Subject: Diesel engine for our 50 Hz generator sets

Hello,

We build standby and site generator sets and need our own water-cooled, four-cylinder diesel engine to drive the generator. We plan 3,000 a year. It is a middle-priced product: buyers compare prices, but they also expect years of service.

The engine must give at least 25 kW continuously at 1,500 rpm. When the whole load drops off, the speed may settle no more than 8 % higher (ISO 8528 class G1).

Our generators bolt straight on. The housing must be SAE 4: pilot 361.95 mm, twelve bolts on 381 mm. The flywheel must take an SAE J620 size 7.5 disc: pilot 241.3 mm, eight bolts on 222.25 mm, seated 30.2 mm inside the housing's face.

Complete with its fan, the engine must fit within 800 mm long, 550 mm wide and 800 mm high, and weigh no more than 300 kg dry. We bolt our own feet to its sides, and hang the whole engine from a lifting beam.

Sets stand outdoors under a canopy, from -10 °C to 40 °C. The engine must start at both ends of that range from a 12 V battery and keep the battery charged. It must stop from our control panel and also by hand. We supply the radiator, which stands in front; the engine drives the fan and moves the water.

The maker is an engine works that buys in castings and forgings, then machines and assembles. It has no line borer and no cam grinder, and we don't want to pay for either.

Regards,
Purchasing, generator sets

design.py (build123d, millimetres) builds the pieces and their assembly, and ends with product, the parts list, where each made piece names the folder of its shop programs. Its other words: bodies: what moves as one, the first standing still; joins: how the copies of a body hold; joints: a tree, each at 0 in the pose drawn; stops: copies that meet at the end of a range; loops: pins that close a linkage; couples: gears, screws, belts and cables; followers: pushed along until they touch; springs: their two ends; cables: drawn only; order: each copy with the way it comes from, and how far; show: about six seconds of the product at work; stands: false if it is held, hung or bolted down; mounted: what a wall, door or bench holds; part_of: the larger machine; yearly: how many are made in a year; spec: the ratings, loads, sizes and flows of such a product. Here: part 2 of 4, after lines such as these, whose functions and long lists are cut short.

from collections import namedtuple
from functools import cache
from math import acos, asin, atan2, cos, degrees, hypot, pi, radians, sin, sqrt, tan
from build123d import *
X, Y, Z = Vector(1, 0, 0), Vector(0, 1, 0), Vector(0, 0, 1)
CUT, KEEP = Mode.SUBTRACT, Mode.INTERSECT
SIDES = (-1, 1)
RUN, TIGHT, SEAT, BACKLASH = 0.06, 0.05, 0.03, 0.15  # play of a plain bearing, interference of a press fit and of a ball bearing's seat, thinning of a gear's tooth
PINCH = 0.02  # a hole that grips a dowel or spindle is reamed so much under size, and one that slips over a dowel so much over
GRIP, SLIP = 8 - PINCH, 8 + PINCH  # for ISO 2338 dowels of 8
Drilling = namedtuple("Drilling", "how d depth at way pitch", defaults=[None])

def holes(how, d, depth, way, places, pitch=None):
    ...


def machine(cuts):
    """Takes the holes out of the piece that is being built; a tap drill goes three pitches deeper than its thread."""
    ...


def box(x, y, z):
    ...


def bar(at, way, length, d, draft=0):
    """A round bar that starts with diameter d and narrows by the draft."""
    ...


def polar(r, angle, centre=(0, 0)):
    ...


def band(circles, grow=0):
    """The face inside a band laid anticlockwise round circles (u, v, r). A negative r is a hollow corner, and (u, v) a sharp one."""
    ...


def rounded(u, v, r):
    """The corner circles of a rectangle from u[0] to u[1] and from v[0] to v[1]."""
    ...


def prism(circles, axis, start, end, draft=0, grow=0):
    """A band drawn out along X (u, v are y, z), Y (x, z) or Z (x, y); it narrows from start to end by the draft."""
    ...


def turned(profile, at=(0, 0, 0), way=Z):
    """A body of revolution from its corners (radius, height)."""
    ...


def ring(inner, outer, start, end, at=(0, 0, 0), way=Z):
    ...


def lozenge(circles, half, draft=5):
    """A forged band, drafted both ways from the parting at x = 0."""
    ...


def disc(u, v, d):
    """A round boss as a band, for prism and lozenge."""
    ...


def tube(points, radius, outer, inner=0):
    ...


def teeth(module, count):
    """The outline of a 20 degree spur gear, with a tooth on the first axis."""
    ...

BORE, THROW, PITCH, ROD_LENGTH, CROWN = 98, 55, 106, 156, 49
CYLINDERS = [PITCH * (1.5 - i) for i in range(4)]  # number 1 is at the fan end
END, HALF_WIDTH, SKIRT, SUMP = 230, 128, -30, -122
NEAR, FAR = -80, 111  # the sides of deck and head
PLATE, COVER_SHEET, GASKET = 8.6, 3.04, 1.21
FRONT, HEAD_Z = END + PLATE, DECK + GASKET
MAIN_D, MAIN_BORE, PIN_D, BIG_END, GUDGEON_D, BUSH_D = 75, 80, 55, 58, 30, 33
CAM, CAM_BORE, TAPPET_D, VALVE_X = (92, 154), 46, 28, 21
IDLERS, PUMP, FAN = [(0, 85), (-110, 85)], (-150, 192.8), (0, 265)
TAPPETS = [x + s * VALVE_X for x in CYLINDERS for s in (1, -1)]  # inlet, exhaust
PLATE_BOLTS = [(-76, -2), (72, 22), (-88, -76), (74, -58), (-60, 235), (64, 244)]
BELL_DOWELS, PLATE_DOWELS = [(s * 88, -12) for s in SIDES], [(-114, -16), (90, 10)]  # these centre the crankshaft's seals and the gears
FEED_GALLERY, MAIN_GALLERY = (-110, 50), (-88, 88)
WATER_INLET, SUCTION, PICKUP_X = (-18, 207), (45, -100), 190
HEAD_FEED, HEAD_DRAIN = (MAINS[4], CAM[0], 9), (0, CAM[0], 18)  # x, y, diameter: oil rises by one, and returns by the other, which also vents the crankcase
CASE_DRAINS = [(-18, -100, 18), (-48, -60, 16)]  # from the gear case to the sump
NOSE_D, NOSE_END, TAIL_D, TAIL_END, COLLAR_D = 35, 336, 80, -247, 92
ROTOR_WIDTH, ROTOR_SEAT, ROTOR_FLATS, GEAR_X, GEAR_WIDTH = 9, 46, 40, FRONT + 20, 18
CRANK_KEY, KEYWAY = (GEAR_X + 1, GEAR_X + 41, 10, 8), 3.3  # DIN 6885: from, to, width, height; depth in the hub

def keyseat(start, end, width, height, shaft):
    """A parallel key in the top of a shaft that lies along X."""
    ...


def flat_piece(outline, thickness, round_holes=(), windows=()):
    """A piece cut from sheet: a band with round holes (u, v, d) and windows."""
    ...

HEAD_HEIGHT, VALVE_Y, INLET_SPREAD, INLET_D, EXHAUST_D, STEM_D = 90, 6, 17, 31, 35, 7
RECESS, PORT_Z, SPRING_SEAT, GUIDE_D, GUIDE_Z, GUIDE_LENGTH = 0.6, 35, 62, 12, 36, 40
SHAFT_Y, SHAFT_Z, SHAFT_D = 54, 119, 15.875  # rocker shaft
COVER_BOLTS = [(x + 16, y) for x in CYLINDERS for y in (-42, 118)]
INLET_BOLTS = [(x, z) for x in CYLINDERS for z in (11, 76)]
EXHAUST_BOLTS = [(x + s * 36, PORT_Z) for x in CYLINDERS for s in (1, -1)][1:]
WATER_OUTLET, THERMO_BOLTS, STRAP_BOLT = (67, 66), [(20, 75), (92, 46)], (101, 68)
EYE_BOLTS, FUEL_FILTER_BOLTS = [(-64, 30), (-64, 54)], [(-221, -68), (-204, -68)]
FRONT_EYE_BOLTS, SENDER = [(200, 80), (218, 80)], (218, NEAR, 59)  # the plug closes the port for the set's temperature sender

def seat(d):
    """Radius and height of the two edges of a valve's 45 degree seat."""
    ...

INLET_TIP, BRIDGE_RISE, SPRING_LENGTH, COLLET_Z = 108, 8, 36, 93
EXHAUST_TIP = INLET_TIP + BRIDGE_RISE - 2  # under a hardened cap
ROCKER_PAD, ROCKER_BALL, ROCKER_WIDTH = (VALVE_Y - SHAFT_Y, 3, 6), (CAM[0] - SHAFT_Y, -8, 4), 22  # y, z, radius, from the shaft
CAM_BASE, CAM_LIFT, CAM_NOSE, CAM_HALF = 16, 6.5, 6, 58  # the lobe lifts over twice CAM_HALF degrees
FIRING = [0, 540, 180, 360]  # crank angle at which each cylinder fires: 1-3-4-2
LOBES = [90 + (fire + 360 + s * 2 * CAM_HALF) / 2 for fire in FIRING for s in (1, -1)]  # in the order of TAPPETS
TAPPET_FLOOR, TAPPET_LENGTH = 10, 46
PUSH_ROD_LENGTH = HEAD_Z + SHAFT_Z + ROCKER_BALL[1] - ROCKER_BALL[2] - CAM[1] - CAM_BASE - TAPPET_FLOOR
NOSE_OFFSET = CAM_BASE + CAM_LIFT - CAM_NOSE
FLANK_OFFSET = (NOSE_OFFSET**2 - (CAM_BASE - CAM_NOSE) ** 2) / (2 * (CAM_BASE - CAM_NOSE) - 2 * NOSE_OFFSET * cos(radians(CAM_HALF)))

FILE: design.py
NOSE_HALF = CAM_HALF - degrees(asin(NOSE_OFFSET * sin(radians(CAM_HALF)) / (FLANK_OFFSET + CAM_BASE - CAM_NOSE)))

def lobe_arcs(angle):
    """Flank, nose, flank and base circle: the direction at which each begins, its centre and its radius."""
    flanks = [(polar(-FLANK_OFFSET, angle + s * CAM_HALF), FLANK_OFFSET + CAM_BASE) for s in SIDES]
    return [(angle - CAM_HALF, *flanks[0]), (angle - NOSE_HALF, polar(NOSE_OFFSET, angle), CAM_NOSE), (angle + NOSE_HALF, *flanks[1]), (angle + CAM_HALF, (0, 0), CAM_BASE)]


def lobe(angle):
    arcs = lobe_arcs(angle)
    ends = [a for a, _, _ in arcs[1:]] + [arcs[0][0] + 360]
    return Face(Wire([Edge.make_three_point_arc(*(polar(r, t, centre) for t in (a, (a + b) / 2, b))) for (a, centre, r), b in zip(arcs, ends)]))


def lift(angle):
    """Of a flat follower, when the lobe points this far away from it."""
    _, centre, r = min(lobe_arcs(angle), key=lambda arc: -arc[0] % 360)
    return centre[0] + r - CAM_BASE


def rocked(tappet_lift):
    """The rocker's angle and the valve's lift."""
    (y, z, _), (pad_y, pad_z, _) = ROCKER_BALL, ROCKER_PAD
    a = asin((z + tappet_lift) / hypot(y, z)) - atan2(z, y)
    return degrees(a), pad_z * (1 - cos(a)) - pad_y * sin(a)


TAPPET_LIFTS = [lift(a - 90) for a in LOBES]
ROCKER_ANGLES, VALVE_LIFTS = zip(*map(rocked, TAPPET_LIFTS))


def valve_profile(d, tip):
    r = (STEM_D - RUN) / 2
    groove = [(r, COLLET_Z + 4), (r - 0.45, COLLET_Z + 4), (r - 0.45, COLLET_Z + 7), (r, COLLET_Z + 7)]
    return [(0, RECESS), (d / 2, RECESS), *seat(d), (7, 9), (4.6, 13), (r, 22), *groove, (r, tip), (0, tip)]


def make_valve(d, tip):
    with BuildPart() as valve:
        add(turned(valve_profile(d, tip)))
    return valve.part


def make_inlet_valve():
    return make_valve(INLET_D, INLET_TIP)


def make_exhaust_valve():
    return make_valve(EXHAUST_D, EXHAUST_TIP)


def make_valve_guide():
    with BuildPart() as guide:
        add(ring(STEM_D, GUIDE_D + TIGHT, 0, GUIDE_LENGTH))
    return guide.part


VALVE_SPRING, ROCKER_SPRING = (24, 3), (21, 1.6, PITCH - 2 * VALVE_X - ROCKER_WIDTH)  # outside, wire, length


def coil(outer, wire, length):
    with BuildPart() as spring:
        add(ring(outer - 2 * wire, outer, 0, length))
    return spring.part


def make_valve_spring(opened=0):
    return coil(*VALVE_SPRING, SPRING_LENGTH - opened)


RETAINER = [(5, 1.5), (5, 0), (8.5, 0), (8.5, 5), (12, 5), (12, 8), (6.5, 8)]


def make_retainer():
    with BuildPart() as retainer:
        add(turned(RETAINER))
    return retainer.part


def make_collet():
    r = STEM_D / 2
    with BuildPart() as collet:
        add(turned([(r, 1.5), RETAINER[0], RETAINER[-1], (r, 8), (r, 7), (r - 0.45, 7), (r - 0.45, 4), (r, 4)]) & box((0.6, 9), (-9, 9), (0, 8)))
    return collet.part


def make_valve_bridge():  # floats on the two stems, without a post
    with BuildPart() as bridge:
        with BuildSketch(Plane.XY.offset(-4)):
            SlotCenterToCenter(2 * INLET_SPREAD, 14, rotation=90)
        extrude(amount=4 + BRIDGE_RISE)
        add([bar((0, s * INLET_SPREAD, 0), -Z, 4, STEM_D + 0.3) for s in SIDES], mode=CUT)
    return bridge.part


ADJUSTER_BOSS = (-3, 7)
ROCKER_HOLES = (holes("ream", SHAFT_D, ROCKER_WIDTH + 1, -X, [(ROCKER_WIDTH / 2, 0, 0)]) + holes("tap", 8, 15, -Z, [(0, ROCKER_BALL[0], ADJUSTER_BOSS[1])])
                + holes("flat", 22, 3, -Z, [(0, ROCKER_BALL[0], ADJUSTER_BOSS[1] + 3)]))


def rocker_forging(stock=0):
    with BuildPart() as rocker:
        add([lozenge(disc(0, 0, 27), ROCKER_WIDTH / 2 + stock), lozenge([ROCKER_PAD], 7), lozenge([(-46, 4, 4), (0, 3.5, 9)], 4.5), lozenge([(0, 0, 10), (31, 2, 5)], 4.5)])
        add(lozenge(rounded((ROCKER_BALL[0] - 8, ROCKER_BALL[0] + 8), (ADJUSTER_BOSS[0], ADJUSTER_BOSS[1] + 1.5), 2), 7.5))
    return rocker.part


def make_rocker():
    with BuildPart() as rocker:
        add(rocker_forging())
        machine(ROCKER_HOLES)
    return rocker.part


BRACKET_WIDTH, BRACKET_TOP, SHAFT_HALF = 2 * VALVE_X - ROCKER_WIDTH - 0.3, 13, CYLINDERS[0] + VALVE_X + ROCKER_WIDTH / 2 + 0.15
BRACKET_OUTLINE = [(-17, HEAD_HEIGHT - SHAFT_Z), (17, HEAD_HEIGHT - SHAFT_Z), (9, BRACKET_TOP - 4, 4), (-9, BRACKET_TOP - 4, 4)]
BRACKET_HOLES = (holes("drill", 8.5, 44, -Z, [(0, 0, BRACKET_TOP)]) + holes("drill", 11, SHAFT_Z - HEAD_HEIGHT - 3, Z, [(0, 0, HEAD_HEIGHT - SHAFT_Z)])
                 + holes("ream", SHAFT_D, BRACKET_WIDTH + 2, X, [(-BRACKET_WIDTH / 2, 0, 0)]))
SHAFT_END, SHAFT_BORE = SHAFT_HALF + 5, 6.35  # the shaft is hollow, and oils each rocker
SHAFT_HOLES = holes("drill", 9.5, SHAFT_D + 2, -Y, [(0, SHAFT_D / 2 + 1, x) for x in CYLINDERS]) + holes("drill", 2, 7, -Y, [(0, SHAFT_D / 2 + 1, x) for x in TAPPETS])
SHAFT_TAPS = [Drilling("tap", 8, 10, Z * s * SHAFT_END, -Z * s) for s in SIDES]


def bracket_blank():
    return prism(BRACKET_OUTLINE, X, -BRACKET_WIDTH / 2, BRACKET_WIDTH / 2) - bar((-BRACKET_WIDTH / 2, 0, 0), X, BRACKET_WIDTH, 15.5)


def make_rocker_bracket():
    with BuildPart() as bracket:
        add(bracket_blank())
        machine(BRACKET_HOLES)
    return bracket.part


def make_rocker_shaft():
    with BuildPart() as shaft:
        add(ring(SHAFT_BORE, SHAFT_D - RUN, -SHAFT_END, SHAFT_END))
        add([ring(12, 17, s * SHAFT_HALF, s * (SHAFT_HALF + 1.35)) for s in SIDES], mode=CUT)  # DIN 6799 grooves
        machine(SHAFT_HOLES + SHAFT_TAPS)
    return shaft.part


def make_rocker_spring():
    return coil(*ROCKER_SPRING)


TAPPET = [(0, 0), ((TAPPET_D - RUN) / 2, 0), ((TAPPET_D - RUN) / 2, TAPPET_LENGTH), (11, TAPPET_LENGTH), (11, TAPPET_FLOOR + 8), (4.1, TAPPET_FLOOR + 4), (4.1, TAPPET_FLOOR), (0, TAPPET_FLOOR)]
PUSH_ROD = [(0, 0), (3, 0), (3.97, 1), (3.97, PUSH_ROD_LENGTH - 8), (6.5, PUSH_ROD_LENGTH - 3), (6.5, PUSH_ROD_LENGTH + 2.5), (5.2, PUSH_ROD_LENGTH + 2.5), (3, PUSH_ROD_LENGTH), (0, PUSH_ROD_LENGTH)]


def make_tappet():
    with BuildPart() as tappet:
        add(turned(TAPPET))
    return tappet.part


def make_push_rod():
    with BuildPart() as rod:
        add(turned(PUSH_ROD))
    return rod.part


# ---------------------------------------------------------------- Timing gears and camshafts
MODULE, CRANK_TEETH, IDLER_TEETH, CAM_TEETH = 2.5, 24, 44, 48
HUB_FROM, GEAR_BORE, GEAR_FLOOR, IDLER_BORE = END - 0.1, 25, GEAR_X + 8, 30
CAM_KEY = (FRONT + 2, FRONT + 22, 8, 7)


def meshed(centre, count, phase, other, other_count):
    """The angle, near upright, at which the other gear has a tooth."""
    line = degrees(atan2(other[1] - centre[1], other[0] - centre[0]))
    angle = line + 180 + 180 / other_count - (phase - line) * count / other_count
    return 90 + (angle - 90 + 180 / other_count) % (360 / other_count) - 180 / other_count


IDLER_PHASES = [first := meshed((0, 0), CRANK_TEETH, 90, IDLERS[0], IDLER_TEETH), meshed(IDLERS[0], IDLER_TEETH, first, IDLERS[1], IDLER_TEETH)]
CAM_PHASE, PUMP_PHASE = (meshed(IDLERS[i], IDLER_TEETH, IDLER_PHASES[i], centre, CAM_TEETH) for i, centre in enumerate((CAM, PUMP)))
TIP = lambda count: MODULE * (count + 2) / 2
CRANK_GEAR = [(NOSE_D / 2, 0), (TIP(CRANK_TEETH), 0), (TIP(CRANK_TEETH), GEAR_WIDTH), (NOSE_D / 2, GEAR_WIDTH)]
IDLER_GEAR = [(BUSH_D / 2, FRONT - GEAR_X + 0.1), (21, FRONT - GEAR_X + 0.1), (21, 0), (TIP(IDLER_TEETH), 0), (TIP(IDLER_TEETH), GEAR_WIDTH), (BUSH_D / 2, GEAR_WIDTH)]
CAM_HUB = FRONT + 0.3  # the hub and the camshaft's front journal run against the two sides of the front plate
CAM_GEAR = [(GEAR_BORE / 2, CAM_HUB - GEAR_X), (22, CAM_HUB - GEAR_X), (22, 0), (TIP(CAM_TEETH), 0), (TIP(CAM_TEETH), GEAR_WIDTH), (22, GEAR_WIDTH), (22, GEAR_FLOOR - GEAR_X), (GEAR_BORE / 2, GEAR_FLOOR - GEAR_X)]
GEAR_SPACER = (GEAR_BORE + 0.1, 33, 0, CAM_HUB - HUB_FROM)  # inside, outside, from, to


def gear(blank, count, key=None):
    """z = 0 is the rear of the teeth; a tooth and the keyway lie on +x."""
    with BuildPart() as wheel:
        add(turned([(min(r, TIP(count) - 2.25 * MODULE - 1), z) for r, z in blank]))
        add(Solid.extrude(teeth(MODULE, count) - band(disc(0, 0, 2 * TIP(count) - 4.5 * MODULE - 4)), Z * GEAR_WIDTH))
        if key:
            add(box((0, blank[0][0] + KEYWAY), (-key / 2, key / 2), (-40, 40)), mode=CUT)
    return wheel.part


def make_crank_gear():
    return gear(CRANK_GEAR, CRANK_TEETH, CRANK_KEY[2])


def make_idler_gear():
    return gear(IDLER_GEAR, IDLER_TEETH)


def make_cam_gear():
    return gear(CAM_GEAR, CAM_TEETH, CAM_KEY[2])


def make_gear_spacer():
    with BuildPart() as spacer:
        add(ring(*GEAR_SPACER))
    return spacer.part


IDLER_SPIGOT = 16  # centres the shaft in the front plate
IDLER_TOP = GEAR_X + GEAR_WIDTH - FRONT + 0.1
IDLER_SHAFT = [(5.25, -7), ((IDLER_SPIGOT - PINCH) / 2, -7), ((IDLER_SPIGOT - PINCH) / 2, 0), ((IDLER_BORE - RUN) / 2, 0), ((IDLER_BORE - RUN) / 2, IDLER_TOP),
               (18.5, IDLER_TOP), (18.5, IDLER_TOP + 3), (8.5, IDLER_TOP + 3), (8.5, 30), (5.25, 30)]
IDLER_OIL = holes("drill", 3, 12, -X, [(IDLER_BORE / 2, 0, 19)])  # fed along the screw


def make_idler_shaft():
    with BuildPart() as shaft:
        add(turned(IDLER_SHAFT))
        machine(IDLER_OIL)
    return shaft.part


CAM_JOURNALS = [(-226, -200), (-118, -94), (94, 118), (200, HUB_FROM)]
CAM_LOBES = [(x + 0.5, a - CAM_PHASE + 90, 12) for x, a in zip(TAPPETS, LOBES)]  # off centre, to turn the tappets
CAM_GROOVE = (CAM_BORE - 3, HEAD_FEED[0] - 2, HEAD_FEED[0] + 2)  # diameter, from, to: leads oil round the rear journal to the head
CAM_NOSE_HOLE = holes("tap", 10, 18, -X, [(GEAR_FLOOR - 0.5, 0, 0)])
CAM_DRAIN = holes("drill", 8, 36, X, [(CAM_JOURNALS[0][0], 0, 0)]) + holes("drill", 5, 34, -Z, [(CAM_JOURNALS[0][1] + 6, 0, 17)])  # lets the oil from behind the rear journal back into the crankcase


def lobes(places):  # ball-milled, hardened and polished, for want of a cam grinder
    return [Plane.YZ.offset(x - width / 2) * Solid.extrude(lobe(angle), Z * width) for x, angle, width in places]


def make_camshaft():
    with BuildPart() as shaft:
        add([bar((-210, 0, 0), X, 420, 29), bar((HUB_FROM, 0, 0), X, GEAR_FLOOR - 0.5 - HUB_FROM, GEAR_BORE - 0.02)] + lobes(CAM_LOBES))
        add([bar((a, 0, 0), X, b - a, CAM_BORE - RUN) for a, b in CAM_JOURNALS])
        add([keyseat(*CAM_KEY, GEAR_BORE), ring(CAM_GROOVE[0], CAM_BORE, *CAM_GROOVE[1:], way=X)], mode=CUT)
        machine(CAM_NOSE_HOLE + CAM_DRAIN)
    return shaft.part


PLUNGERS, PUMP_REAR = [166 - 26 * i for i in range(4)], 60
FUEL_ANGLES = [90 - (fire + 50) / 2 for fire in FIRING]
FUEL_LOBES = [(x, a - PUMP_PHASE + 90, 12) for x, a in zip(PLUNGERS, FUEL_ANGLES)]
FUEL_SHAFT = [(22, 10 - RUN), (48, 12 + SEAT), (58, 16), (PUMP_REAR + 2, 20.01), (PUMP_REAR + 16, 28), (HUB_FROM - 15, GEAR_BORE + 0.01), (GEAR_FLOOR - 0.5, 0)]  # from x, diameter


def make_fuel_camshaft():
    with BuildPart() as shaft:
        add([bar((a, 0, 0), X, b - a, d) for (a, d), (b, _) in zip(FUEL_SHAFT, FUEL_SHAFT[1:])] + lobes(FUEL_LOBES))
        add(keyseat(*CAM_KEY, GEAR_BORE), mode=CUT)
        machine(CAM_NOSE_HOLE)
    return shaft.part


# ---------------------------------------------------------------- Oil pump
ROTOR_LOBES, ROTOR_OFFSET, ROTOR_CIRCLE, ROTOR_PIN, ROTOR_D = 10, 2.5, 37, 7, 82
OIL_PUMP_DEPTH, RELIEF, RELIEF_TOP = 18, (-62, 22), 26
ROTOR_BOLTS, OIL_PUMP_DOWELS = [polar(56, a) for a in (20, 110, 200, 245)], [polar(56, a) for a in (50, 222)]
DUCT_FLANGES = [[(-126, 56), (-101, 24), (-52, 39), (-84, 54)], [(19, -88), (62, -105), (53, -72)]]  # screws on both sides and at the end of each duct
OIL_PUMP_BOLTS = ROTOR_BOLTS + DUCT_FLANGES[0] + DUCT_FLANGES[1]


def inner_rotor_outline():
    points = []
    for t in range(0, 361, 3):
        pin, pole = Vector(polar(ROTOR_CIRCLE, t, polar(-ROTOR_OFFSET, (ROTOR_LOBES + 1) * t))), Vector(polar(ROTOR_OFFSET * ROTOR_LOBES, (ROTOR_LOBES + 1) * t))
        points.append(pin + (pole - pin).normalized() * (ROTOR_PIN + 0.1))
    return Face(Wire([Edge.make_three_point_arc(*points[i:i + 3]) for i in range(0, len(points) - 1, 2)]))


def make_inner_rotor():
    with BuildPart() as rotor:
        add(Solid.extrude(inner_rotor_outline(), Z * (ROTOR_WIDTH - RUN)))
        add(bar((0, 0, 0), Z, ROTOR_WIDTH, ROTOR_SEAT + 0.2) & box((-30, 30), (-ROTOR_FLATS / 2 - 0.05, ROTOR_FLATS / 2 + 0.05), (0, 10)), mode=CUT)
    return rotor.part


def make_outer_rotor():
    with BuildPart() as rotor:
        with BuildSketch():
            Circle((ROTOR_D - 0.16) / 2)
            with BuildSketch(mode=CUT) as opening:
                Circle(ROTOR_CIRCLE - ROTOR_PIN + 2 * ROTOR_OFFSET + 0.3)
                with PolarLocations(ROTOR_CIRCLE, ROTOR_LOBES + 1):
                    Circle(ROTOR_PIN, mode=CUT)
                fillet(opening.vertices(), 0.8)
        extrude(amount=ROTOR_WIDTH - RUN)
    return rotor.part

@cache
def oil_pump_casting():
    """z = 0 lies on the front plate. The lower port sucks, the upper one delivers."""
    arms = [[(*polar(33, 294), 6), (*SUCTION, 8)], [(*polar(33, 148), 6), (*RELIEF, 7)], [(*RELIEF, 7), (*FEED_GALLERY, 7)]]
    kidneys = [[(*polar(31.5, a), 4.5), (*polar(31.5, a + 26), 4.5)] for start in (38, 218) for a in range(start, start + 104, 26)]
    with BuildPart() as body:
        add([prism(disc(-ROTOR_OFFSET, 0, ROTOR_D + 10), Z, 0, ROTOR_WIDTH + 5.5, 3)] + [prism(duct, Z, 0, OIL_PUMP_DEPTH, 3, 4.2) for duct in arms + kidneys])
        add([prism([(*p, 7), (p[0] * 0.7, p[1] * 0.7, 9)], Z, 0, 5, 3) for p in ROTOR_BOLTS + OIL_PUMP_DOWELS] + [prism([(*p, 7) for p in flange], Z, 0, 5, 3) for flange in DUCT_FLANGES])
        add(bar((*RELIEF, OIL_PUMP_DEPTH - 1), Z, RELIEF_TOP - OIL_PUMP_DEPTH + 1, 19, 3))
        add([prism(disc(-ROTOR_OFFSET, 0, ROTOR_D - 1), Z, 0, ROTOR_WIDTH - 0.5, 3)] + [prism(duct, Z, 0, OIL_PUMP_DEPTH - 3, 3) for duct in arms + kidneys], mode=CUT)
        add(bar((*RELIEF, OIL_PUMP_DEPTH - 4), Z, RELIEF_TOP - OIL_PUMP_DEPTH + 2, 8, 2), mode=CUT)
    return body.part


ROTOR_POCKET = holes("bore", ROTOR_D, ROTOR_WIDTH, Z, [(-ROTOR_OFFSET, 0, 0)])
OIL_PUMP_HOLES = (holes("bore", ROTOR_FLATS + 0.2, OIL_PUMP_DEPTH + 0.5, Z, [(0, 0, 0)]) + holes("ream", 6 + PINCH, 6, Z, [(*p, 0) for p in OIL_PUMP_DOWELS])
                  + holes("drill", 6.6, 6, Z, [(*p, 0) for p in OIL_PUMP_BOLTS]) + holes("tap", 10, RELIEF_TOP + 3, Z, [(*RELIEF, 0)]))


def make_oil_pump_body():
    with BuildPart() as body:
        add(oil_pump_casting())
        machine(ROTOR_POCKET + OIL_PUMP_HOLES)
    return body.part


# ---------------------------------------------------------------- Front end; z = 0 of these pieces lies toward the block, and x, y are the engine's y, z
CASE_DEPTH, CASE_WALL, BOSS_TOP, COVER_FLANGE, SEAL_TOP = 46, 4.5, 47.5, 10, 51
PUMP_COVER_BOLTS = [polar(73, a, PUMP) for a in (42, 115, 190, 255, 335)]
PTO, PTO_BOLTS = (-163, 26), [(-190, -6), (-133, -6), (-179, 78)]
GEAR_CASE_BOLTS = [polar(73, a, CAM) for a in (110, 30, 300)] + [(-18, 155), (90, -8), (80, -96), (-4, -109), (-98, -16), (-53, -109)]
CASE_OUTLINE = [(-110, -109, 12), (76, -109, 12), (122, 30, -30), (*CAM, 70), (-6, 182, -28), (-60, 175, -20), (*PUMP, 70), (-192, 108, -15), (*IDLERS[1], 65), (-140, 2, -18)]
PTO_OUTLINE = [(*PTO_BOLTS[0], 12), (*PTO_BOLTS[1], 12), (-174, 28, 50), (*PTO_BOLTS[2], 12), (-152, 25, 56)]
WING_FACE, WING_MIDDLE, WING_END, SIDE_CENTRE = -122, -65, 88, (45, -68)
CORNER, RELIEF_BOSS = (-117, -110, 14), 21  # the solid round bar under the side cover; y of the round boss under the pulley
SIDE_BOLTS = [(i * 32, j * 24) for i in SIDES for j in SIDES]
WATER_PUMP_BOLTS = [(-52, 200), (10, 184), (-24, 325), (62, 284)]
PUMP_BOLTS, PUMP_DOWELS = [polar(46, a, PUMP) for a in (90, 210, 330)], [polar(56, a, PUMP) for a in (0, 180)]
ALTERNATOR, PIVOT, EAR = (172, 293), (186, 224), (150, 362)
PLATE_TAPS = [(*p, 8) for p in PUMP_COVER_BOLTS + PTO_BOLTS + GEAR_CASE_BOLTS + WATER_PUMP_BOLTS] + [(*p, 6) for p in OIL_PUMP_BOLTS]
PLATE_REAMED = [(*p, SLIP) for p in PLATE_DOWELS + PUMP_DOWELS] + [(*p, 6 - PINCH) for p in OIL_PUMP_DOWELS] + [(*p, IDLER_SPIGOT) for p in IDLERS]
PLATE_OUTLINE = [CORNER, (79, -111, 11), (130, 28, -30), (*CAM, 82), (*PIVOT, 14), (106, 262, -32), (*WATER_PUMP_BOLTS[3], 10), (*FAN, 58), (*WATER_PUMP_BOLTS[2], 10),
                 (*FAN, 58), (-74, 270, -14), (*PUMP, 82), (-208, 108, -14), (-152, 25, 57), (*PTO_BOLTS[0], 13), (-133, -29, -10)]
PLATE_OPENINGS = ([(0, 0, ROTOR_SEAT + 0.5), (*CAM, 35), (*PUMP, 35), (*WATER_INLET, 26), (*SUCTION, 14), (*FEED_GALLERY, 13), (*PIVOT, 10.5)]
                  + [(*p, 9) for p in PUMP_BOLTS + PLATE_BOLTS] + CASE_DRAINS)


def make_front_plate():  # ground on both sides: the oil pump's rotors run on it
    return flat_piece(PLATE_OUTLINE, PLATE, PLATE_OPENINGS + PLATE_TAPS + PLATE_REAMED)


@cache
def gear_case_casting():
    inside = CASE_DEPTH - CASE_WALL
    wing, hump = rounded((WING_FACE - 2.5, -82), (-104, -31), 9), rounded((-68, 68), (-58, 48), 30)
    with BuildPart() as case:
        add(prism(CASE_OUTLINE, Z, 0, CASE_DEPTH, 2))
        fillet(case.faces().sort_by(Axis.Z)[-1].edges(), 4)
        add([prism(PTO_OUTLINE, Z, 0, BOSS_TOP, 2), prism(disc(*PUMP, 141), Z, 0, BOSS_TOP, 1.5), prism(wing, Z, 0, WING_END, 1.5), prism(hump, Z, inside, SEAL_TOP, 25)])
        add([bar((*p, inside), Z, 11, 62, 8) for p in IDLERS] + [prism([CORNER], Z, 0, WING_END + 2, 1.5), prism(rounded((-130, -116), (-14, 24), 3), Z, 0, CASE_DEPTH - 2, 2)])
        add([bar((*p, 0), Z, BOSS_TOP, 20.5, 1.5) for p in PUMP_COVER_BOLTS + GEAR_CASE_BOLTS])
        add([prism([(*a, 2.5), (*b, 2.5)], Z, inside, CASE_DEPTH + 3, 8) for a, b in (((-82, 88), (112, 88)), ((-70, 142), (140, 142)), ((-80, -82), (80, -82)), ((-80, -97), (70, -97)))])
        add(turned([(0, 74), (10, 74), (10, 96), (14.5, 96), (14.5, 101), (13, 101), (13, 117), (0, 117)], (RELIEF_BOSS, 0, CASE_DEPTH + 3), -Y))
        add([prism(CASE_OUTLINE, Z, 0, inside, 2, -CASE_WALL), prism(PTO_OUTLINE, Z, 0, inside, 2, -5), prism(wing, Z, 0, WING_END - CASE_WALL, 1.5, -6.5),
             prism(rounded((RELIEF_BOSS - 6, RELIEF_BOSS + 6), (-112, -79), 3), Z, inside, CASE_DEPTH + 7, 8)] + [bar((*p, inside), Z, 7, 52, 8) for p in IDLERS], mode=CUT)
        add([bar((*p, inside), -Z, inside, 18, 1.5) for p in PUMP_COVER_BOLTS + PTO_BOLTS + GEAR_CASE_BOLTS] + [bar((*p, 0), Z, 18, 17, 1.5) for p in PLATE_DOWELS])
        add([prism(rounded((WING_FACE + 2, WING_FACE + 14), (SIDE_CENTRE[1] + v - 7, SIDE_CENTRE[1] + v + 7), 3), Z, WING_END - 1, 0, 0.75) for v in (-24, 24)])
    return case.part


CASE_WINDOWS = holes("bore", 68, 10, -Z, [(0, 0, SEAL_TOP)]) + holes("mill", 126, 7, -Z, [(*PUMP, BOSS_TOP)]) + holes("mill", 52, 7, -Z, [(*PTO, BOSS_TOP)])
GEAR_CASE_HOLES = (holes("drill", 9, BOSS_TOP + 2, Z, [(*p, 0) for p in PUMP_COVER_BOLTS + PTO_BOLTS + GEAR_CASE_BOLTS]) + holes("ream", SLIP, 10, Z, [(*p, 0) for p in PLATE_DOWELS])
                   + holes("tap", 8, 16, X, [(WING_FACE, SIDE_CENTRE[1] + v, SIDE_CENTRE[0] + u) for u, v in SIDE_BOLTS]) + holes("flat", 30, 8, X, [(WING_FACE, SIDE_CENTRE[1], SIDE_CENTRE[0])]))
WING_FLAT = box((-135, WING_FACE), (WING_MIDDLE - 40, WING_MIDDLE + 40), (0, WING_END + 4))


def make_gear_case():
    with BuildPart() as case:
        add(gear_case_casting())
        add(WING_FLAT, mode=CUT)
        machine(CASE_WINDOWS + GEAR_CASE_HOLES)
    return case.part


def cover(casting, bolts, d=9):
    with BuildPart() as piece:
        add(casting)
        machine(cover_holes(bolts, d))
    return piece.part


def cover_holes(bolts, d=9):
    return holes("drill", d, COVER_FLANGE + 2, Z, [(*p, 0) for p in bolts])


def pump_cover_casting():
    with BuildPart() as lid:
        add(prism(disc(*PUMP, 122), Z, 0, 23, 6))
        fillet(lid.faces().sort_by(Axis.Z)[-1].edges(), 3)
        bumps = [[(*polar(60, a, PUMP), 13), (*polar(44, a, PUMP), 17)] for a in (80, 155, 226)]
        add([prism(disc(*PUMP, 140), Z, 0, 5, 3)] + [prism(b, Z, 0, 19, 6) for b in bumps] + [bar((*p, 0), Z, COVER_FLANGE, 19, 3) for p in PUMP_COVER_BOLTS])
        add([prism(disc(*PUMP, 114), Z, 0, 19.5, 6)] + [prism([(*b[0][:2], 7), (*b[1][:2], 14)], Z, 0, 15.5, 6) for b in bumps], mode=CUT)
    return lid.part


def make_pump_gear_cover():
    return cover(pump_cover_casting(), PUMP_COVER_BOLTS)


@cache
def pto_cover_casting():
    with BuildPart() as lid:
        add([prism(PTO_OUTLINE, Z, 0, 4.5, 3, -1), bar((*PTO, 4), Z, 6, 64, 40), bar((*PTO, 4), Z, 14, 44, 10)] + [bar((*p, 0), Z, COVER_FLANGE, 18, 3) for p in PTO_BOLTS])
        add([prism([(*PTO, 2.5), (*p, 2.5)], Z, 4, 8, 8) for p in PTO_BOLTS])
        add([bar((*PTO, 0), Z, 14.5, 38, 10), bar((*PTO, 0), Z, 6, 60, 45)], mode=CUT)
    return lid.part


def make_pto_cover():
    return cover(pto_cover_casting(), PTO_BOLTS)


@cache
def side_cover_casting():
    with BuildPart() as lid:
        add([prism(rounded((-39, 39), (-31, 31), 8), Z, 0, 5, 3), bar((0, 0, 4), Z, 6, 45, 15)] + [bar((*p, 0), Z, COVER_FLANGE, 17.5, 3) for p in SIDE_BOLTS])
        add(bar((0, 0, 10), -Z, 5.5, 38, 15), mode=CUT)
    return lid.part


def make_side_cover():
    return cover(side_cover_casting(), SIDE_BOLTS)


# ---------------------------------------------------------------- Belt drive and fan; z of the pulleys is the engine's x less BELT_X
BELT_X, BELT_TOP, BELT_DEPTH, BELT_ANGLE = 304, 13, 8, 19  # A section
CRANK_PULLEY_R, FAN_PULLEY_R, ALTERNATOR_R = 65, 62, 36
PULLEY_FACE, LUG_TOP, HUB_TOP, FAN_SEAT = 17, 40, 35, 41
LUGS, FAN_BOLTS = [polar(36, a) for a in (15, 135, 255)], [polar(26, a) for a in (75, 165, 255, 345)]


def vee(r, depth=BELT_DEPTH + 3):
    floor = BELT_TOP / 2 - depth * tan(radians(BELT_ANGLE))
    return [(r, -BELT_TOP / 2), (r - depth, -floor), (r - depth, floor), (r, BELT_TOP / 2)]


HUB_BACK, SEAL_TRACK = GEAR_X + GEAR_WIDTH - BELT_X, (25, -12)
CRANK_PULLEY_HOLES = (holes("tap", 10, 16, -Z, [(*p, LUG_TOP) for p in LUGS]) + holes("drill", 14, 14, -Z, [(*polar(42, a), PULLEY_FACE) for a in (75, 195, 315)])
                      + holes("flat", 45, 2, -Z, [(0, 0, HUB_TOP + 2)]))


def crank_pulley_casting(stock=0):
    r, (track, step) = CRANK_PULLEY_R, SEAL_TRACK
    with BuildPart() as pulley:
        add(turned([(0, HUB_BACK - stock), (track + stock, HUB_BACK - stock), (track + 1.2 * stock, step), (28, step), (29, 7), (49, 7), (50, -11), (r + stock, -11), (r + 1.3 * stock, 7), (r + stock, PULLEY_FACE - 2),
                    (r - 5, PULLEY_FACE - 2), (r - 6, PULLEY_FACE), (26, PULLEY_FACE), (25, HUB_TOP + 2), (0, HUB_TOP + 2)]))
        add([bar((*p, PULLEY_FACE), Z, LUG_TOP - PULLEY_FACE, 26, 2) for p in LUGS])
    return pulley.part


def make_crank_pulley():
    with BuildPart() as pulley:
        add(crank_pulley_casting())
        add([turned(vee(CRANK_PULLEY_R)), bar((0, 0, HUB_BACK), Z, 80, NOSE_D), box((-CRANK_KEY[2] / 2, CRANK_KEY[2] / 2), (0, NOSE_D / 2 + KEYWAY), (-40, 40))], mode=CUT)
        machine(CRANK_PULLEY_HOLES)
    return pulley.part


FAN_PULLEY = [(8, 22), (25, 22), (27, 8), (47, 4), (48, -10), (FAN_PULLEY_R, -10), *vee(FAN_PULLEY_R), (FAN_PULLEY_R, 10), (37, 14), (35, FAN_SEAT), (14, FAN_SEAT), (14, FAN_SEAT + 12), (8, FAN_SEAT + 12)]
FAN_PULLEY_HOLES = holes("tap", 8, 14, -Z, [(*p, FAN_SEAT) for p in FAN_BOLTS])


def make_fan_pulley():
    with BuildPart() as pulley:
        add(turned(FAN_PULLEY))
        machine(FAN_PULLEY_HOLES)
    return pulley.part


def make_belt():
    wheels = [(0, 0, CRANK_PULLEY_R), (*ALTERNATOR, ALTERNATOR_R), (*FAN, FAN_PULLEY_R)]
    path = band(wheels).outer_wire()
    start, way = path @ 0, path % 0
    inward = Z.cross(way) if (Vector(50, 180) - start).dot(Z.cross(way)) > 0 else way.cross(Z)
    section = Face(Wire.make_polygon([start - inward * r + Z * z for r, z in vee(0, BELT_DEPTH)]))
    with BuildPart() as belt:
        add(Solid.sweep(section, path))
    return belt.part


BLADES, FAN_HUB_R, FAN_WALL, FAN_BACK, FAN_FRONT, FAN_WEB, HUB_DRAFT = 7, 83, 3, -21, 31, 3, 0.5  # z = 0 lies on the pulley
FAN_SLEEVE = 12  # steel sleeves in the web take the bolts' load
BLADE_ROWS = [(66, (32, -21), (-20, 33)), (150, (46, -23), (-34, 60)), (214, (70, -21), (-34, 73))]  # radius, and the ends of the chord as (across, height)
BLADE_OUTLINE = [(70, -12), (150, -22, 6), (202, -9, 8), (196, 50, 8), (142, 64, -30), (70, 24)]


def blade(below=1.5, above=1.5):
    """A cambered and twisted sheet, trimmed to the blade's outline."""
    sections = []
    for r, back, front in BLADE_ROWS:
        ends = Vector(r, *back), Vector(r, *front)
        top, low = ([p + Z * dz for p in (ends[0], (ends[0] + ends[1]) / 2 - Z * 3, ends[1])] for dz in (above, -below))
        sections.append(Wire([Edge.make_three_point_arc(*top), Edge.make_line(top[2], low[2]), Edge.make_three_point_arc(*low[::-1]), Edge.make_line(low[0], top[0])]))
    sheet = Solid.make_loft(sections) & prism(BLADE_OUTLINE, Z, -200, 100)
    return sheet - bar((0, 0, -200), Z, 300, 2 * FAN_HUB_R - FAN_WALL)


def make_fan():
    r, w = FAN_HUB_R, FAN_WALL
    reverse_draft = turned([(r - 1, FAN_BACK), (r + 0.1, FAN_BACK), (r + 0.1 + HUB_DRAFT, FAN_FRONT), (r - 1, FAN_FRONT)]) & blade(below=110, above=0)  # the hub under a blade draws backward
    with BuildPart() as fan:
        add(turned([(14.2, 0), (r - w - 0.3, 0), (r - w + 0.2, FAN_BACK), (r, FAN_BACK), (r - HUB_DRAFT, FAN_FRONT), (r - w + 0.2, FAN_FRONT), (r - w - 0.3, FAN_WEB), (14.2, FAN_WEB)]))
        add([Rot(0, 0, 90 + 360 * i / BLADES) * blade().fuse(reverse_draft) for i in range(BLADES)])
        add([bar((*p, 0), Z, FAN_WEB, FAN_SLEEVE + 0.1) for p in FAN_BOLTS], mode=CUT)
    return fan.part


# ---------------------------------------------------------------- Water pump and thermostat
PUMP_NOSE, WATER_STUB, BEARING_FROM = 86, (-136, 298, 28), 47
IMPELLER_D, IMPELLER_BACK, IMPELLER_HUB = 76, 2, 16
SEAL_FACE, PUMP_ROOF, WEEP_Z = 24, 36, 44.5  # what passes the face seal runs out of the weep hole, short of the bearing
BYPASS_IN, BYPASS_OUT = Vector(FRONT + WATER_STUB[2], 12, 97), Vector(-45, 316, WATER_STUB[2])  # from under the thermostat to the pump's inlet


@cache
def water_pump_casting():
    volute, stub = [(*FAN, 50), (*WATER_INLET, 15)], Vector(WATER_STUB)
    heel = Vector(-20, FAN[1] + 14, stub.Z)
    with BuildPart() as pump:
        add([prism(volute, Z, 0, 22, 3, 6), bar((*FAN, 20), Z, 28, 84, 5), bar((*FAN, 46), Z, PUMP_NOSE - 46, 44, 2), bar(stub, (heel - stub).normalized(), (heel - stub).length, 44)])
        add([bar(stub + (heel - stub).normalized() * 3, (heel - stub).normalized(), 4, 47)] + [prism([(*p, 9), ((p[0] - 10) * 0.7, 245 + (p[1] - 245) * 0.7, 12)], Z, 0, 8.5, 3) for p in WATER_PUMP_BOLTS])
        add([bar(BYPASS_OUT, -Y, 26, 26), bar((*FAN, WEEP_Z), -Y, 41, 11)])
        add([prism(volute, Z, 0, 16, 3), bar((*FAN, 0), Z, PUMP_ROOF, 58), bar((*FAN, 0), Z, PUMP_NOSE, 26), prism([(p.X, p.Y, 14) for p in ((stub + heel) / 2, heel)], Z, stub.Z - 8, stub.Z + 8)], mode=CUT)
        add(bar(stub, (heel - stub).normalized(), 70, 35), mode=CUT)
    return pump.part


WATER_PUMP_HOLES = holes("bore", 30 - 2 * SEAT, PUMP_NOSE - PUMP_ROOF + 1, -Z, [(*FAN, PUMP_NOSE)]) + holes("drill", 9, 10, Z, [(*p, 0) for p in WATER_PUMP_BOLTS])
WATER_PUMP_PORTS = holes("tap", 16, 12, -Y, [BYPASS_OUT]) + holes("drill", 12, 28, -Y, [BYPASS_OUT]) + holes("drill", 4, 30, Y, [(FAN[0], FAN[1] - 41, WEEP_Z)])


def make_water_pump():
    with BuildPart() as pump:
        add(water_pump_casting())
        machine(WATER_PUMP_HOLES + WATER_PUMP_PORTS)
    return pump.part


IMPELLER_BORE = holes("ream", 16 - PINCH, 18, Z, [(0, 0, 0)])


def impeller_casting():
    with BuildPart() as impeller:
        add([bar((0, 0, 0), Z, 3, IMPELLER_D, 2), bar((0, 0, 0), Z, IMPELLER_HUB, 24, 2)] + [prism([(*polar(10, a), 1.6), (*polar(35, a + 25), 1.6)], Z, 2, 12, 2) for a in range(0, 360, 60)])
        add(bar((0, 0, IMPELLER_HUB), -Z, 14, 15, 2), mode=CUT)
    return impeller.part


def make_impeller():
    with BuildPart() as impeller:
        add(impeller_casting())
        machine(IMPELLER_BORE)
    return impeller.part


THERMOSTAT, THERMO_TOP, OUTLET_TOP = (262, 38), 134, 50  # z from the head's underside
OUTLET_BOLTS = [polar(35, a) for a in (75, 255)]
OUTLET_FLANGE = [(*OUTLET_BOLTS[0], 9), (0, 0, 29), (*OUTLET_BOLTS[1], 9), (0, 0, 29)]


@cache
def thermostat_housing_casting():
    duct = [(END, *WATER_OUTLET), (THERMOSTAT[0], *WATER_OUTLET), (*THERMOSTAT, 112)]
    with BuildPart() as housing:
        add([prism([(*THERMO_BOLTS[0], 9), (*THERMO_BOLTS[1], 9), (*WATER_OUTLET, 17)], X, END, END + 8), tube(duct, 18, 30), bar((*THERMOSTAT, THERMO_TOP), -Z, 32, 56, 8)])
        add([prism(OUTLET_FLANGE, Z, THERMO_TOP - 14, THERMO_TOP).translate(THERMOSTAT), bar(BYPASS_IN, Y, 34, 25)])
        add([tube(duct, 18, 20), bar((*THERMOSTAT, THERMO_TOP), -Z, 26, 40, 4)], mode=CUT)
    return housing.part


THERMO_HOLES = (holes("drill", 9, 10, X, [(END, *p) for p in THERMO_BOLTS]) + holes("mill", 44, 2, -Z, [(*THERMOSTAT, THERMO_TOP)])
                + holes("tap", 8, 17, -Z, [(THERMOSTAT[0] + u, THERMOSTAT[1] + v, THERMO_TOP) for u, v in OUTLET_BOLTS]))
BYPASS_PORT = holes("tap", 16, 12, Y, [BYPASS_IN]) + holes("drill", 10, 34, Y, [BYPASS_IN])


def make_thermostat_housing():
    with BuildPart() as housing:
        add(thermostat_housing_casting())
        machine(THERMO_HOLES + BYPASS_PORT)
    return housing.part


OUTLET_NECK = (20, OUTLET_TOP - 4)  # takes a hose of 38, and ends in a bead
OUTLET_SPIGOT = [(0, 4), (21.25, 4), (20.7, OUTLET_NECK[0]), (19, OUTLET_NECK[0] + 2), (19, OUTLET_NECK[1] - 2), (20.25, OUTLET_NECK[1]), (18.5, OUTLET_TOP), (0, OUTLET_TOP)]


def outlet_bore():
    return bar((0, 0, 0), Z, OUTLET_TOP, 36, 3)


def water_outlet_casting():
    with BuildPart() as outlet:
        add([prism(OUTLET_FLANGE, Z, 0, 5, 3), turned(OUTLET_SPIGOT)] + [bar((*p, 0), Z, COVER_FLANGE, 17, 3) for p in OUTLET_BOLTS])
        add(outlet_bore(), mode=CUT)
    return outlet.part


def make_water_outlet():
    return cover(water_outlet_casting(), OUTLET_BOLTS)


STRAP_SHEET, SWING = 4.76, (8, -10)  # degrees that the alternator swings in to take a belt, and out to tension it


def make_alternator_strap():
    ear, screw = Vector(EAR) - Vector(PIVOT), (STRAP_BOLT[0], STRAP_BOLT[1] + HEAD_Z)
    inner, outer = (polar(ear.length, degrees(atan2(ear.Y, ear.X)) + a, PIVOT) for a in SWING)
    slot = SlotArc(Edge.make_three_point_arc(inner, EAR, outer), 8.8).face()
    return flat_piece([(*screw, 9), (*outer, 10), (*EAR, 11), (*inner, 10)], STRAP_SHEET, [(*screw, 9)], [slot])


# ---------------------------------------------------------------- On the head
COVER_HEIGHT, COVER_WALL, COVER_EAR, BREATHER, FILLER = 52, 3.5, 6, (-140, 36), (194, -4)
BREATHER_SCREWS = [polar(44, a) for a in range(0, 360, 60)]


@cache
def head_cover_casting():
    def shell(inward):
        slope = [(-229 + inward, -1), (240, -1), (240, 60), (-194 + inward, 60), (-229 + inward, 13)]
        with BuildPart() as form:
            add(prism(rounded((-228, 228), (-33, 110), 9), Z, 0, COVER_HEIGHT - inward, 2, -inward) & prism(slope, Y, -50, 130))
            fillet(form.faces().sort_by(Axis.Z)[-1].edges(), 6 - inward)
            add([prism(rounded((x - 46, x - 2), (-50, -17), 6), Z, COVER_HEIGHT + 1, -1, 3, inward) for x in CYLINDERS], mode=CUT)
        return form.part

    with BuildPart() as lid:
        add([shell(0), bar((*FILLER, 0), Z, COVER_HEIGHT + 1, 58, 2), prism([(BREATHER[0] + u, BREATHER[1] + v, 7) for u, v in BREATHER_SCREWS], Z, COVER_HEIGHT - 1, COVER_HEIGHT + 3, 5)])
        add([prism([(x, y, 7.5), (x, y + (12 if y < 0 else -12), 10)], Z, 0, COVER_EAR, 3) for x, y in COVER_BOLTS])
        add(shell(COVER_WALL), mode=CUT)
        add(bar((*FILLER, COVER_HEIGHT - 2), -Z, 8, 44, 3))
        add([bar((*FILLER, COVER_HEIGHT - 11), Z, 10.5, 33.5, 3), bar((*BREATHER, COVER_HEIGHT + 3), -Z, 3, 64, 5)], mode=CUT)
    return lid.part

HEAD_COVER_HOLES = (holes("drill", 6.6, COVER_EAR + 2, Z, [(*p, 0) for p in COVER_BOLTS]) + holes("tap", 36, 16, -Z, [(*FILLER, COVER_HEIGHT + 1)])
                    + holes("tap", 5, 9, -Z, [(BREATHER[0] + u, BREATHER[1] + v, COVER_HEIGHT + 3) for u, v in BREATHER_SCREWS]) + holes("drill", 16, 8, -Z, [(*BREATHER, COVER_HEIGHT + 3)]))


def make_head_cover():
    with BuildPart() as lid:
        add(head_cover_casting())
        machine(HEAD_COVER_HOLES)
    return lid.part


BREATHER_HOLES = holes("drill", 5.5, 4, Z, [(*p, 0) for p in BREATHER_SCREWS]) + holes("drill", 10, 13, Z, [(0, 20, 0)])


@cache
def breather_lid_casting():  # vents to the air, without a diaphragm or hose
    with BuildPart() as lid:
        add([prism([(*p, 7) for p in BREATHER_SCREWS], Z, 0, 2.5, 3), bar((0, 0, 2), Z, 9, 68, 4)])
        add(bar((0, 0, 0), Z, 8.5, 63, 4), mode=CUT)
    return lid.part


def make_breather_lid():
    with BuildPart() as lid:
        add(breather_lid_casting())
        machine(BREATHER_HOLES)
    return lid.part


MANIFOLD_FACE, AIR_INLET, AIR_TOP = NEAR - 24, (-112, -112), 102


@cache
def inlet_manifold_casting():
    riser = rounded((AIR_INLET[0] - 32, AIR_INLET[0] + 32), (AIR_INLET[1] - 24, AIR_INLET[1] + 24), 10)
    with BuildPart() as manifold:
        add(prism(rounded((-170, 208), (1, 86), 9), Y, NEAR, MANIFOLD_FACE + 1, 3))
        fillet(manifold.faces().sort_by(Axis.Y)[0].edges(), 4)
        add([prism(riser, Z, 24, AIR_TOP)] + [prism(riser, Z, z, z + 5, grow=3) for z in (AIR_TOP - 13, AIR_TOP - 5)])
        add([prism(rounded((-165, 203), (6, 81), 5), Y, NEAR, MANIFOLD_FACE + 6, 3), prism(riser, Z, 29, 80, grow=-5), bar((*AIR_INLET, 70), Z, AIR_TOP - 70, 38)], mode=CUT)
        add([bar((x, NEAR, z), -Y, NEAR - MANIFOLD_FACE, 16) for x, z in INLET_BOLTS])
    return manifold.part


AIR_FLANGE = [(AIR_INLET[0] + i * 24, AIR_INLET[1] + j * 16, AIR_TOP) for i in SIDES for j in SIDES]  # for the air cleaner's elbow
INLET_HOLES = holes("drill", 9, 26, -Y, [(x, NEAR, z) for x, z in INLET_BOLTS]) + holes("tap", 6, 12, -Z, AIR_FLANGE)


def make_inlet_manifold():
    with BuildPart() as manifold:
        add(inlet_manifold_casting())
        machine(INLET_HOLES)
    return manifold.part


EXHAUST_LOG, EXHAUST_FLANGE, EXHAUST_END = (164, -16), 12, -205
SHIELD_X, SHIELD_SHEET, SHIELD_BOLTS = 184, 1.52, [(EXHAUST_LOG[0] + s * 32, EXHAUST_LOG[1]) for s in SIDES]
EXHAUST_HOLES = (holes("drill", 9, EXHAUST_FLANGE + 2, Y, [(x, FAR, z) for x, z in EXHAUST_BOLTS])
                 + holes("tap", 8, 15, X, [(EXHAUST_END, EXHAUST_LOG[0] + i * 25, EXHAUST_LOG[1] + j * 25) for i in SIDES for j in SIDES]))
SHIELD_HOLES = holes("tap", 6, 11, -X, [(SHIELD_X, *p) for p in SHIELD_BOLTS])


@cache
def exhaust_manifold_casting():
    y, z = EXHAUST_LOG
    branch = lambda x: [(x, FAR, PORT_Z), (x, y, PORT_Z), (x, y, z)]
    with BuildPart() as manifold:
        add([prism(rounded((CYLINDERS[3] - 45, CYLINDERS[0] + 22), (PORT_Z - 21, PORT_Z + 21), 8), Y, FAR, FAR + EXHAUST_FLANGE), bar((EXHAUST_END, y, z), X, 179 - EXHAUST_END, 50)])
        add([bar((SHIELD_X, *p), -X, 20, 16) for p in SHIELD_BOLTS] + [prism([(*p, 7) for p in SHIELD_BOLTS], X, 166, 178)])
        add([tube(branch(x), 26, 36) for x in CYLINDERS] + [prism(rounded((y - 33, y + 33), (z - 33, z + 33), 8), X, EXHAUST_END, EXHAUST_END + 12)])
        add([bar((EXHAUST_END, y, z), X, 173 - EXHAUST_END, 40)] + [tube(branch(x), 26, 26) for x in CYLINDERS], mode=CUT)
    return manifold.part


def make_exhaust_manifold():
    with BuildPart() as manifold:
        add(exhaust_manifold_casting())
        machine(EXHAUST_HOLES + SHIELD_HOLES)
    return manifold.part


def make_heat_shield():  # stands between the exhaust and the alternator's back, with air on both sides
    return flat_piece(rounded((124, 222), (-48, 68), 12), SHIELD_SHEET, [(*p, 6.6) for p in SHIELD_BOLTS])


EYE_PLATE = 9.53


def make_lifting_eye():
    y = EYE_BOLTS[0][0]
    return flat_piece([(*EYE_BOLTS[0], 18), (y, 110, 24)], EYE_PLATE, [(y, 110, 26)] + [(*p, 10) for p in EYE_BOLTS])


def make_front_eye():  # stands behind the fan, across the engine's centre of gravity from the other eye
    eye = (205, 165)
    return flat_piece([*rounded((185, END - 0.5), (65, 95), 10)[:2], (*eye, 24)], EYE_PLATE, [(*eye, 26)] + [(*p, 10) for p in FRONT_EYE_BOLTS])


# ---------------------------------------------------------------- Pump housing and governor; y = 0, z = 0 is the fuel camshaft's axis
PUMP_HALF, PUMP_TOP, PUMP_FLANGE, RACK_Z = 36, 87, 10, 62
UNIT_BOLTS = [(x, s * 26) for x in (PUMP_REAR + 12, 192) for s in SIDES]
FEED_X, FEED_FACE = PLUNGERS[2], -44
FEED_BOLTS = [(FEED_X + s * 27, -12) for s in SIDES]
GOVERNOR_BOLTS = [(-46, 78), (46, 44), (-22, -52), (22, -52)]
GOVERNOR_OUTLINE = [(-28, -34, 12), (28, -34, 12), (32, 97, 6), (-32, 97, 6)]


@cache
def pump_housing_casting():
    body = [(0, 0, PUMP_HALF), (PUMP_HALF, PUMP_TOP), (-PUMP_HALF, PUMP_TOP)]
    with BuildPart() as housing:
        add([prism(body, X, PUMP_REAR, 208), bar((END - 26, 0, 0), X, 26, 136), box((PUMP_REAR, 208), (-PUMP_HALF - 3, PUMP_HALF + 3), (PUMP_TOP - 10, PUMP_TOP))])
        add([prism([*GOVERNOR_OUTLINE[:2], (39, PUMP_TOP), (-39, PUMP_TOP)], X, PUMP_REAR, PUMP_REAR + 10)] + [bar((PUMP_REAR, *p), X, 20, 17) for p in GOVERNOR_BOLTS])
        add([box((x - 2.5, x + 2.5), (-PUMP_HALF - 4, 0), (-8, 58)) for x in (86, 150, 172, 194)] + [box((PUMP_REAR, 206), (-PUMP_HALF - 4, 0), (z, z + 5)) for z in (10, 32, 54)])
        add([prism([(*FEED_BOLTS[0], 10), (*FEED_BOLTS[1], 10), (FEED_X, 0, 18)], Y, FEED_FACE, -20), bar((94, -30, 64), -Y, 13, 28), bar((206, 0, 72), X, 6, 28)])
        add([prism([(0, 0, 29), (20, 70), (-20, 70)], X, PUMP_REAR + 17, END - 17), box((PUMP_REAR + 8, 182), (-21, 21), (36, PUMP_TOP)), box((PUMP_REAR, PUMP_REAR + 9), (-6, 6), (RACK_Z - 8, PUMP_TOP)),
             bar((PUMP_REAR, 0, 0), X, 20, 40), bar((END - 20, 0, 0), X, 20, 48), bar((94, -44, 64), Y, 4, 15), bar((212, 0, 72), -X, 3, 15)], mode=CUT)
        add(box((182, END - 17), (-30, 30), (32, 72)))
    return housing.part


PUMP_HOUSING_HOLES = (holes("bore", 52 - SEAT, 18, -X, [(END, 0, 0)]) + holes("bore", 47 - SEAT, 17, X, [(PUMP_REAR, 0, 0)]) + holes("tap", 8, 17, -X, [(END, y - PUMP[0], z - PUMP[1]) for y, z in PUMP_BOLTS])
                      + holes("tap", 6, 14, X, [(PUMP_REAR, *p) for p in GOVERNOR_BOLTS]) + holes("tap", 8, 17, -Z, [(*p, PUMP_TOP) for p in UNIT_BOLTS])
                      + holes("tap", 8, 12, Y, [(x, FEED_FACE, z) for x, z in FEED_BOLTS]) + holes("drill", 16, 20, Y, [(FEED_X, FEED_FACE, 0)])
                      + holes("ream", GRIP, 8, -X, [(END, y - PUMP[0], z - PUMP[1]) for y, z in PUMP_DOWELS]))


def make_pump_housing():
    with BuildPart() as housing:
        add(pump_housing_casting())
        machine(PUMP_HOUSING_HOLES)
    return housing.part


# Shafts and pivots as (x, z). The levers' plane is y = 0, the governor spring's y = SPRING_Y.
GOVERNOR_REAR, SPEED_SHAFT, STOP_SHAFT, FORK_PIVOT, WEIGHT_PIVOT = -22, (16, 74), (0, -7), (12, 20), (53, 22)
BOSS_FACE, BOSS_INSIDE, SPRING_Y, LEVER_SHEET, FORK_SHEET = -47, -26, -12, 3.04, 4.76
SOLENOID, GOVERNOR_TOP, IDLE_SCREW, IDLE_LUG = (38, -5.6), 103, (-50, 92), (-16, -4)
SOLENOID_BOLTS = [polar(23, a, SOLENOID) for a in (125, 305)]
GOVERNOR_OIL, LEVER_STOPS = (0, 18, -50), [(29.1, 94), (21.2, -27), (-17.8, -24)]


@cache
def governor_housing_casting():
    with BuildPart() as housing:
        add(prism(GOVERNOR_OUTLINE, X, PUMP_REAR, GOVERNOR_REAR) & prism([(PUMP_REAR, -50), (PUMP_REAR, 110), (2, 104, 6), (-16, 46, 6), (-16, -44, 6)], Y, -60, 60))
        add([bar((PUMP_REAR, *p), -X, 8, 17) for p in GOVERNOR_BOLTS] + [box(IDLE_LUG, (IDLE_SCREW[0] - 7, -27), (IDLE_SCREW[1] - 7, IDLE_SCREW[1] + 7)), bar(GOVERNOR_OIL, Z, 14, 22)])
        add([bar((x, -28, z), -Y, 24, 8) for x, z in LEVER_STOPS])
        add(prism(GOVERNOR_OUTLINE, X, PUMP_REAR + 1, GOVERNOR_REAR, grow=-5) & prism([(PUMP_REAR + 1, -50), (PUMP_REAR + 1, PUMP_TOP - 3), (PUMP_REAR - 5, PUMP_TOP - 3), (PUMP_REAR - 5, GOVERNOR_TOP - 8),
                                                                                     (0, GOVERNOR_TOP - 8), (-17, 46), (-17, -50)], Y, -60, 60), mode=CUT)
        add([bar((x, BOSS_FACE, z), Y, BOSS_INSIDE - BOSS_FACE, 22) for x, z in (SPEED_SHAFT, STOP_SHAFT)] + [bar((FORK_PIVOT[0], s * 3.4, FORK_PIVOT[1]), Y * s, 37, 16) for s in SIDES])
    return housing.part


GOVERNOR_HOLES = (holes("drill", 6.6, 10, -X, [(PUMP_REAR, *p) for p in GOVERNOR_BOLTS]) + holes("ream", 10, 23, Y, [(x, BOSS_FACE, z) for x, z in (SPEED_SHAFT, STOP_SHAFT)])
                  + holes("ream", 6 - PINCH, 56, -Y, [(FORK_PIVOT[0], 40.4, FORK_PIVOT[1])]) + holes("tap", 6, 14, X, [(IDLE_LUG[0], *IDLE_SCREW)]) + holes("tap", 10, 13, Z, [GOVERNOR_OIL])
                  + holes("drill", 14, 12, -Z, [(*SOLENOID, GOVERNOR_TOP)]) + holes("tap", 5, 12, -Z, [(*p, GOVERNOR_TOP) for p in SOLENOID_BOLTS]))


def make_governor_housing():
    with BuildPart() as housing:
        add(governor_housing_casting())
        machine(GOVERNOR_HOLES)
    return housing.part


CARRIER_X, SLEEVE_X, WEIGHTS = (48, 58), (18, 40), range(0, 360, 90)
CARRIER_HOLES = ([Drilling("ream", 5 - PINCH, 27, Vector(WEIGHT_PIVOT[0], -13, WEIGHT_PIVOT[1]).rotate(Axis.X, a), Y.rotate(Axis.X, a)) for a in WEIGHTS]
                 + holes("ream", 12, 12, X, [(CARRIER_X[0], 0, 0)]))


def carrier_blank():
    with BuildPart() as carrier:
        add([Rot(a, 0, 0) * prism(rounded((-13, 13), (-28, 28), 3), X, *CARRIER_X) for a in WEIGHTS[:2]])
        add([Rot(a, 0, 0) * box(CARRIER_X, (-6, 6), (9.5, 30)) for a in WEIGHTS] + [bar((CARRIER_X[0], 0, 0), X, 10, 11.8)], mode=CUT)
    return carrier.part


def make_weight_carrier():
    with BuildPart() as carrier:
        add(carrier_blank())
        machine(CARRIER_HOLES)
    return carrier.part
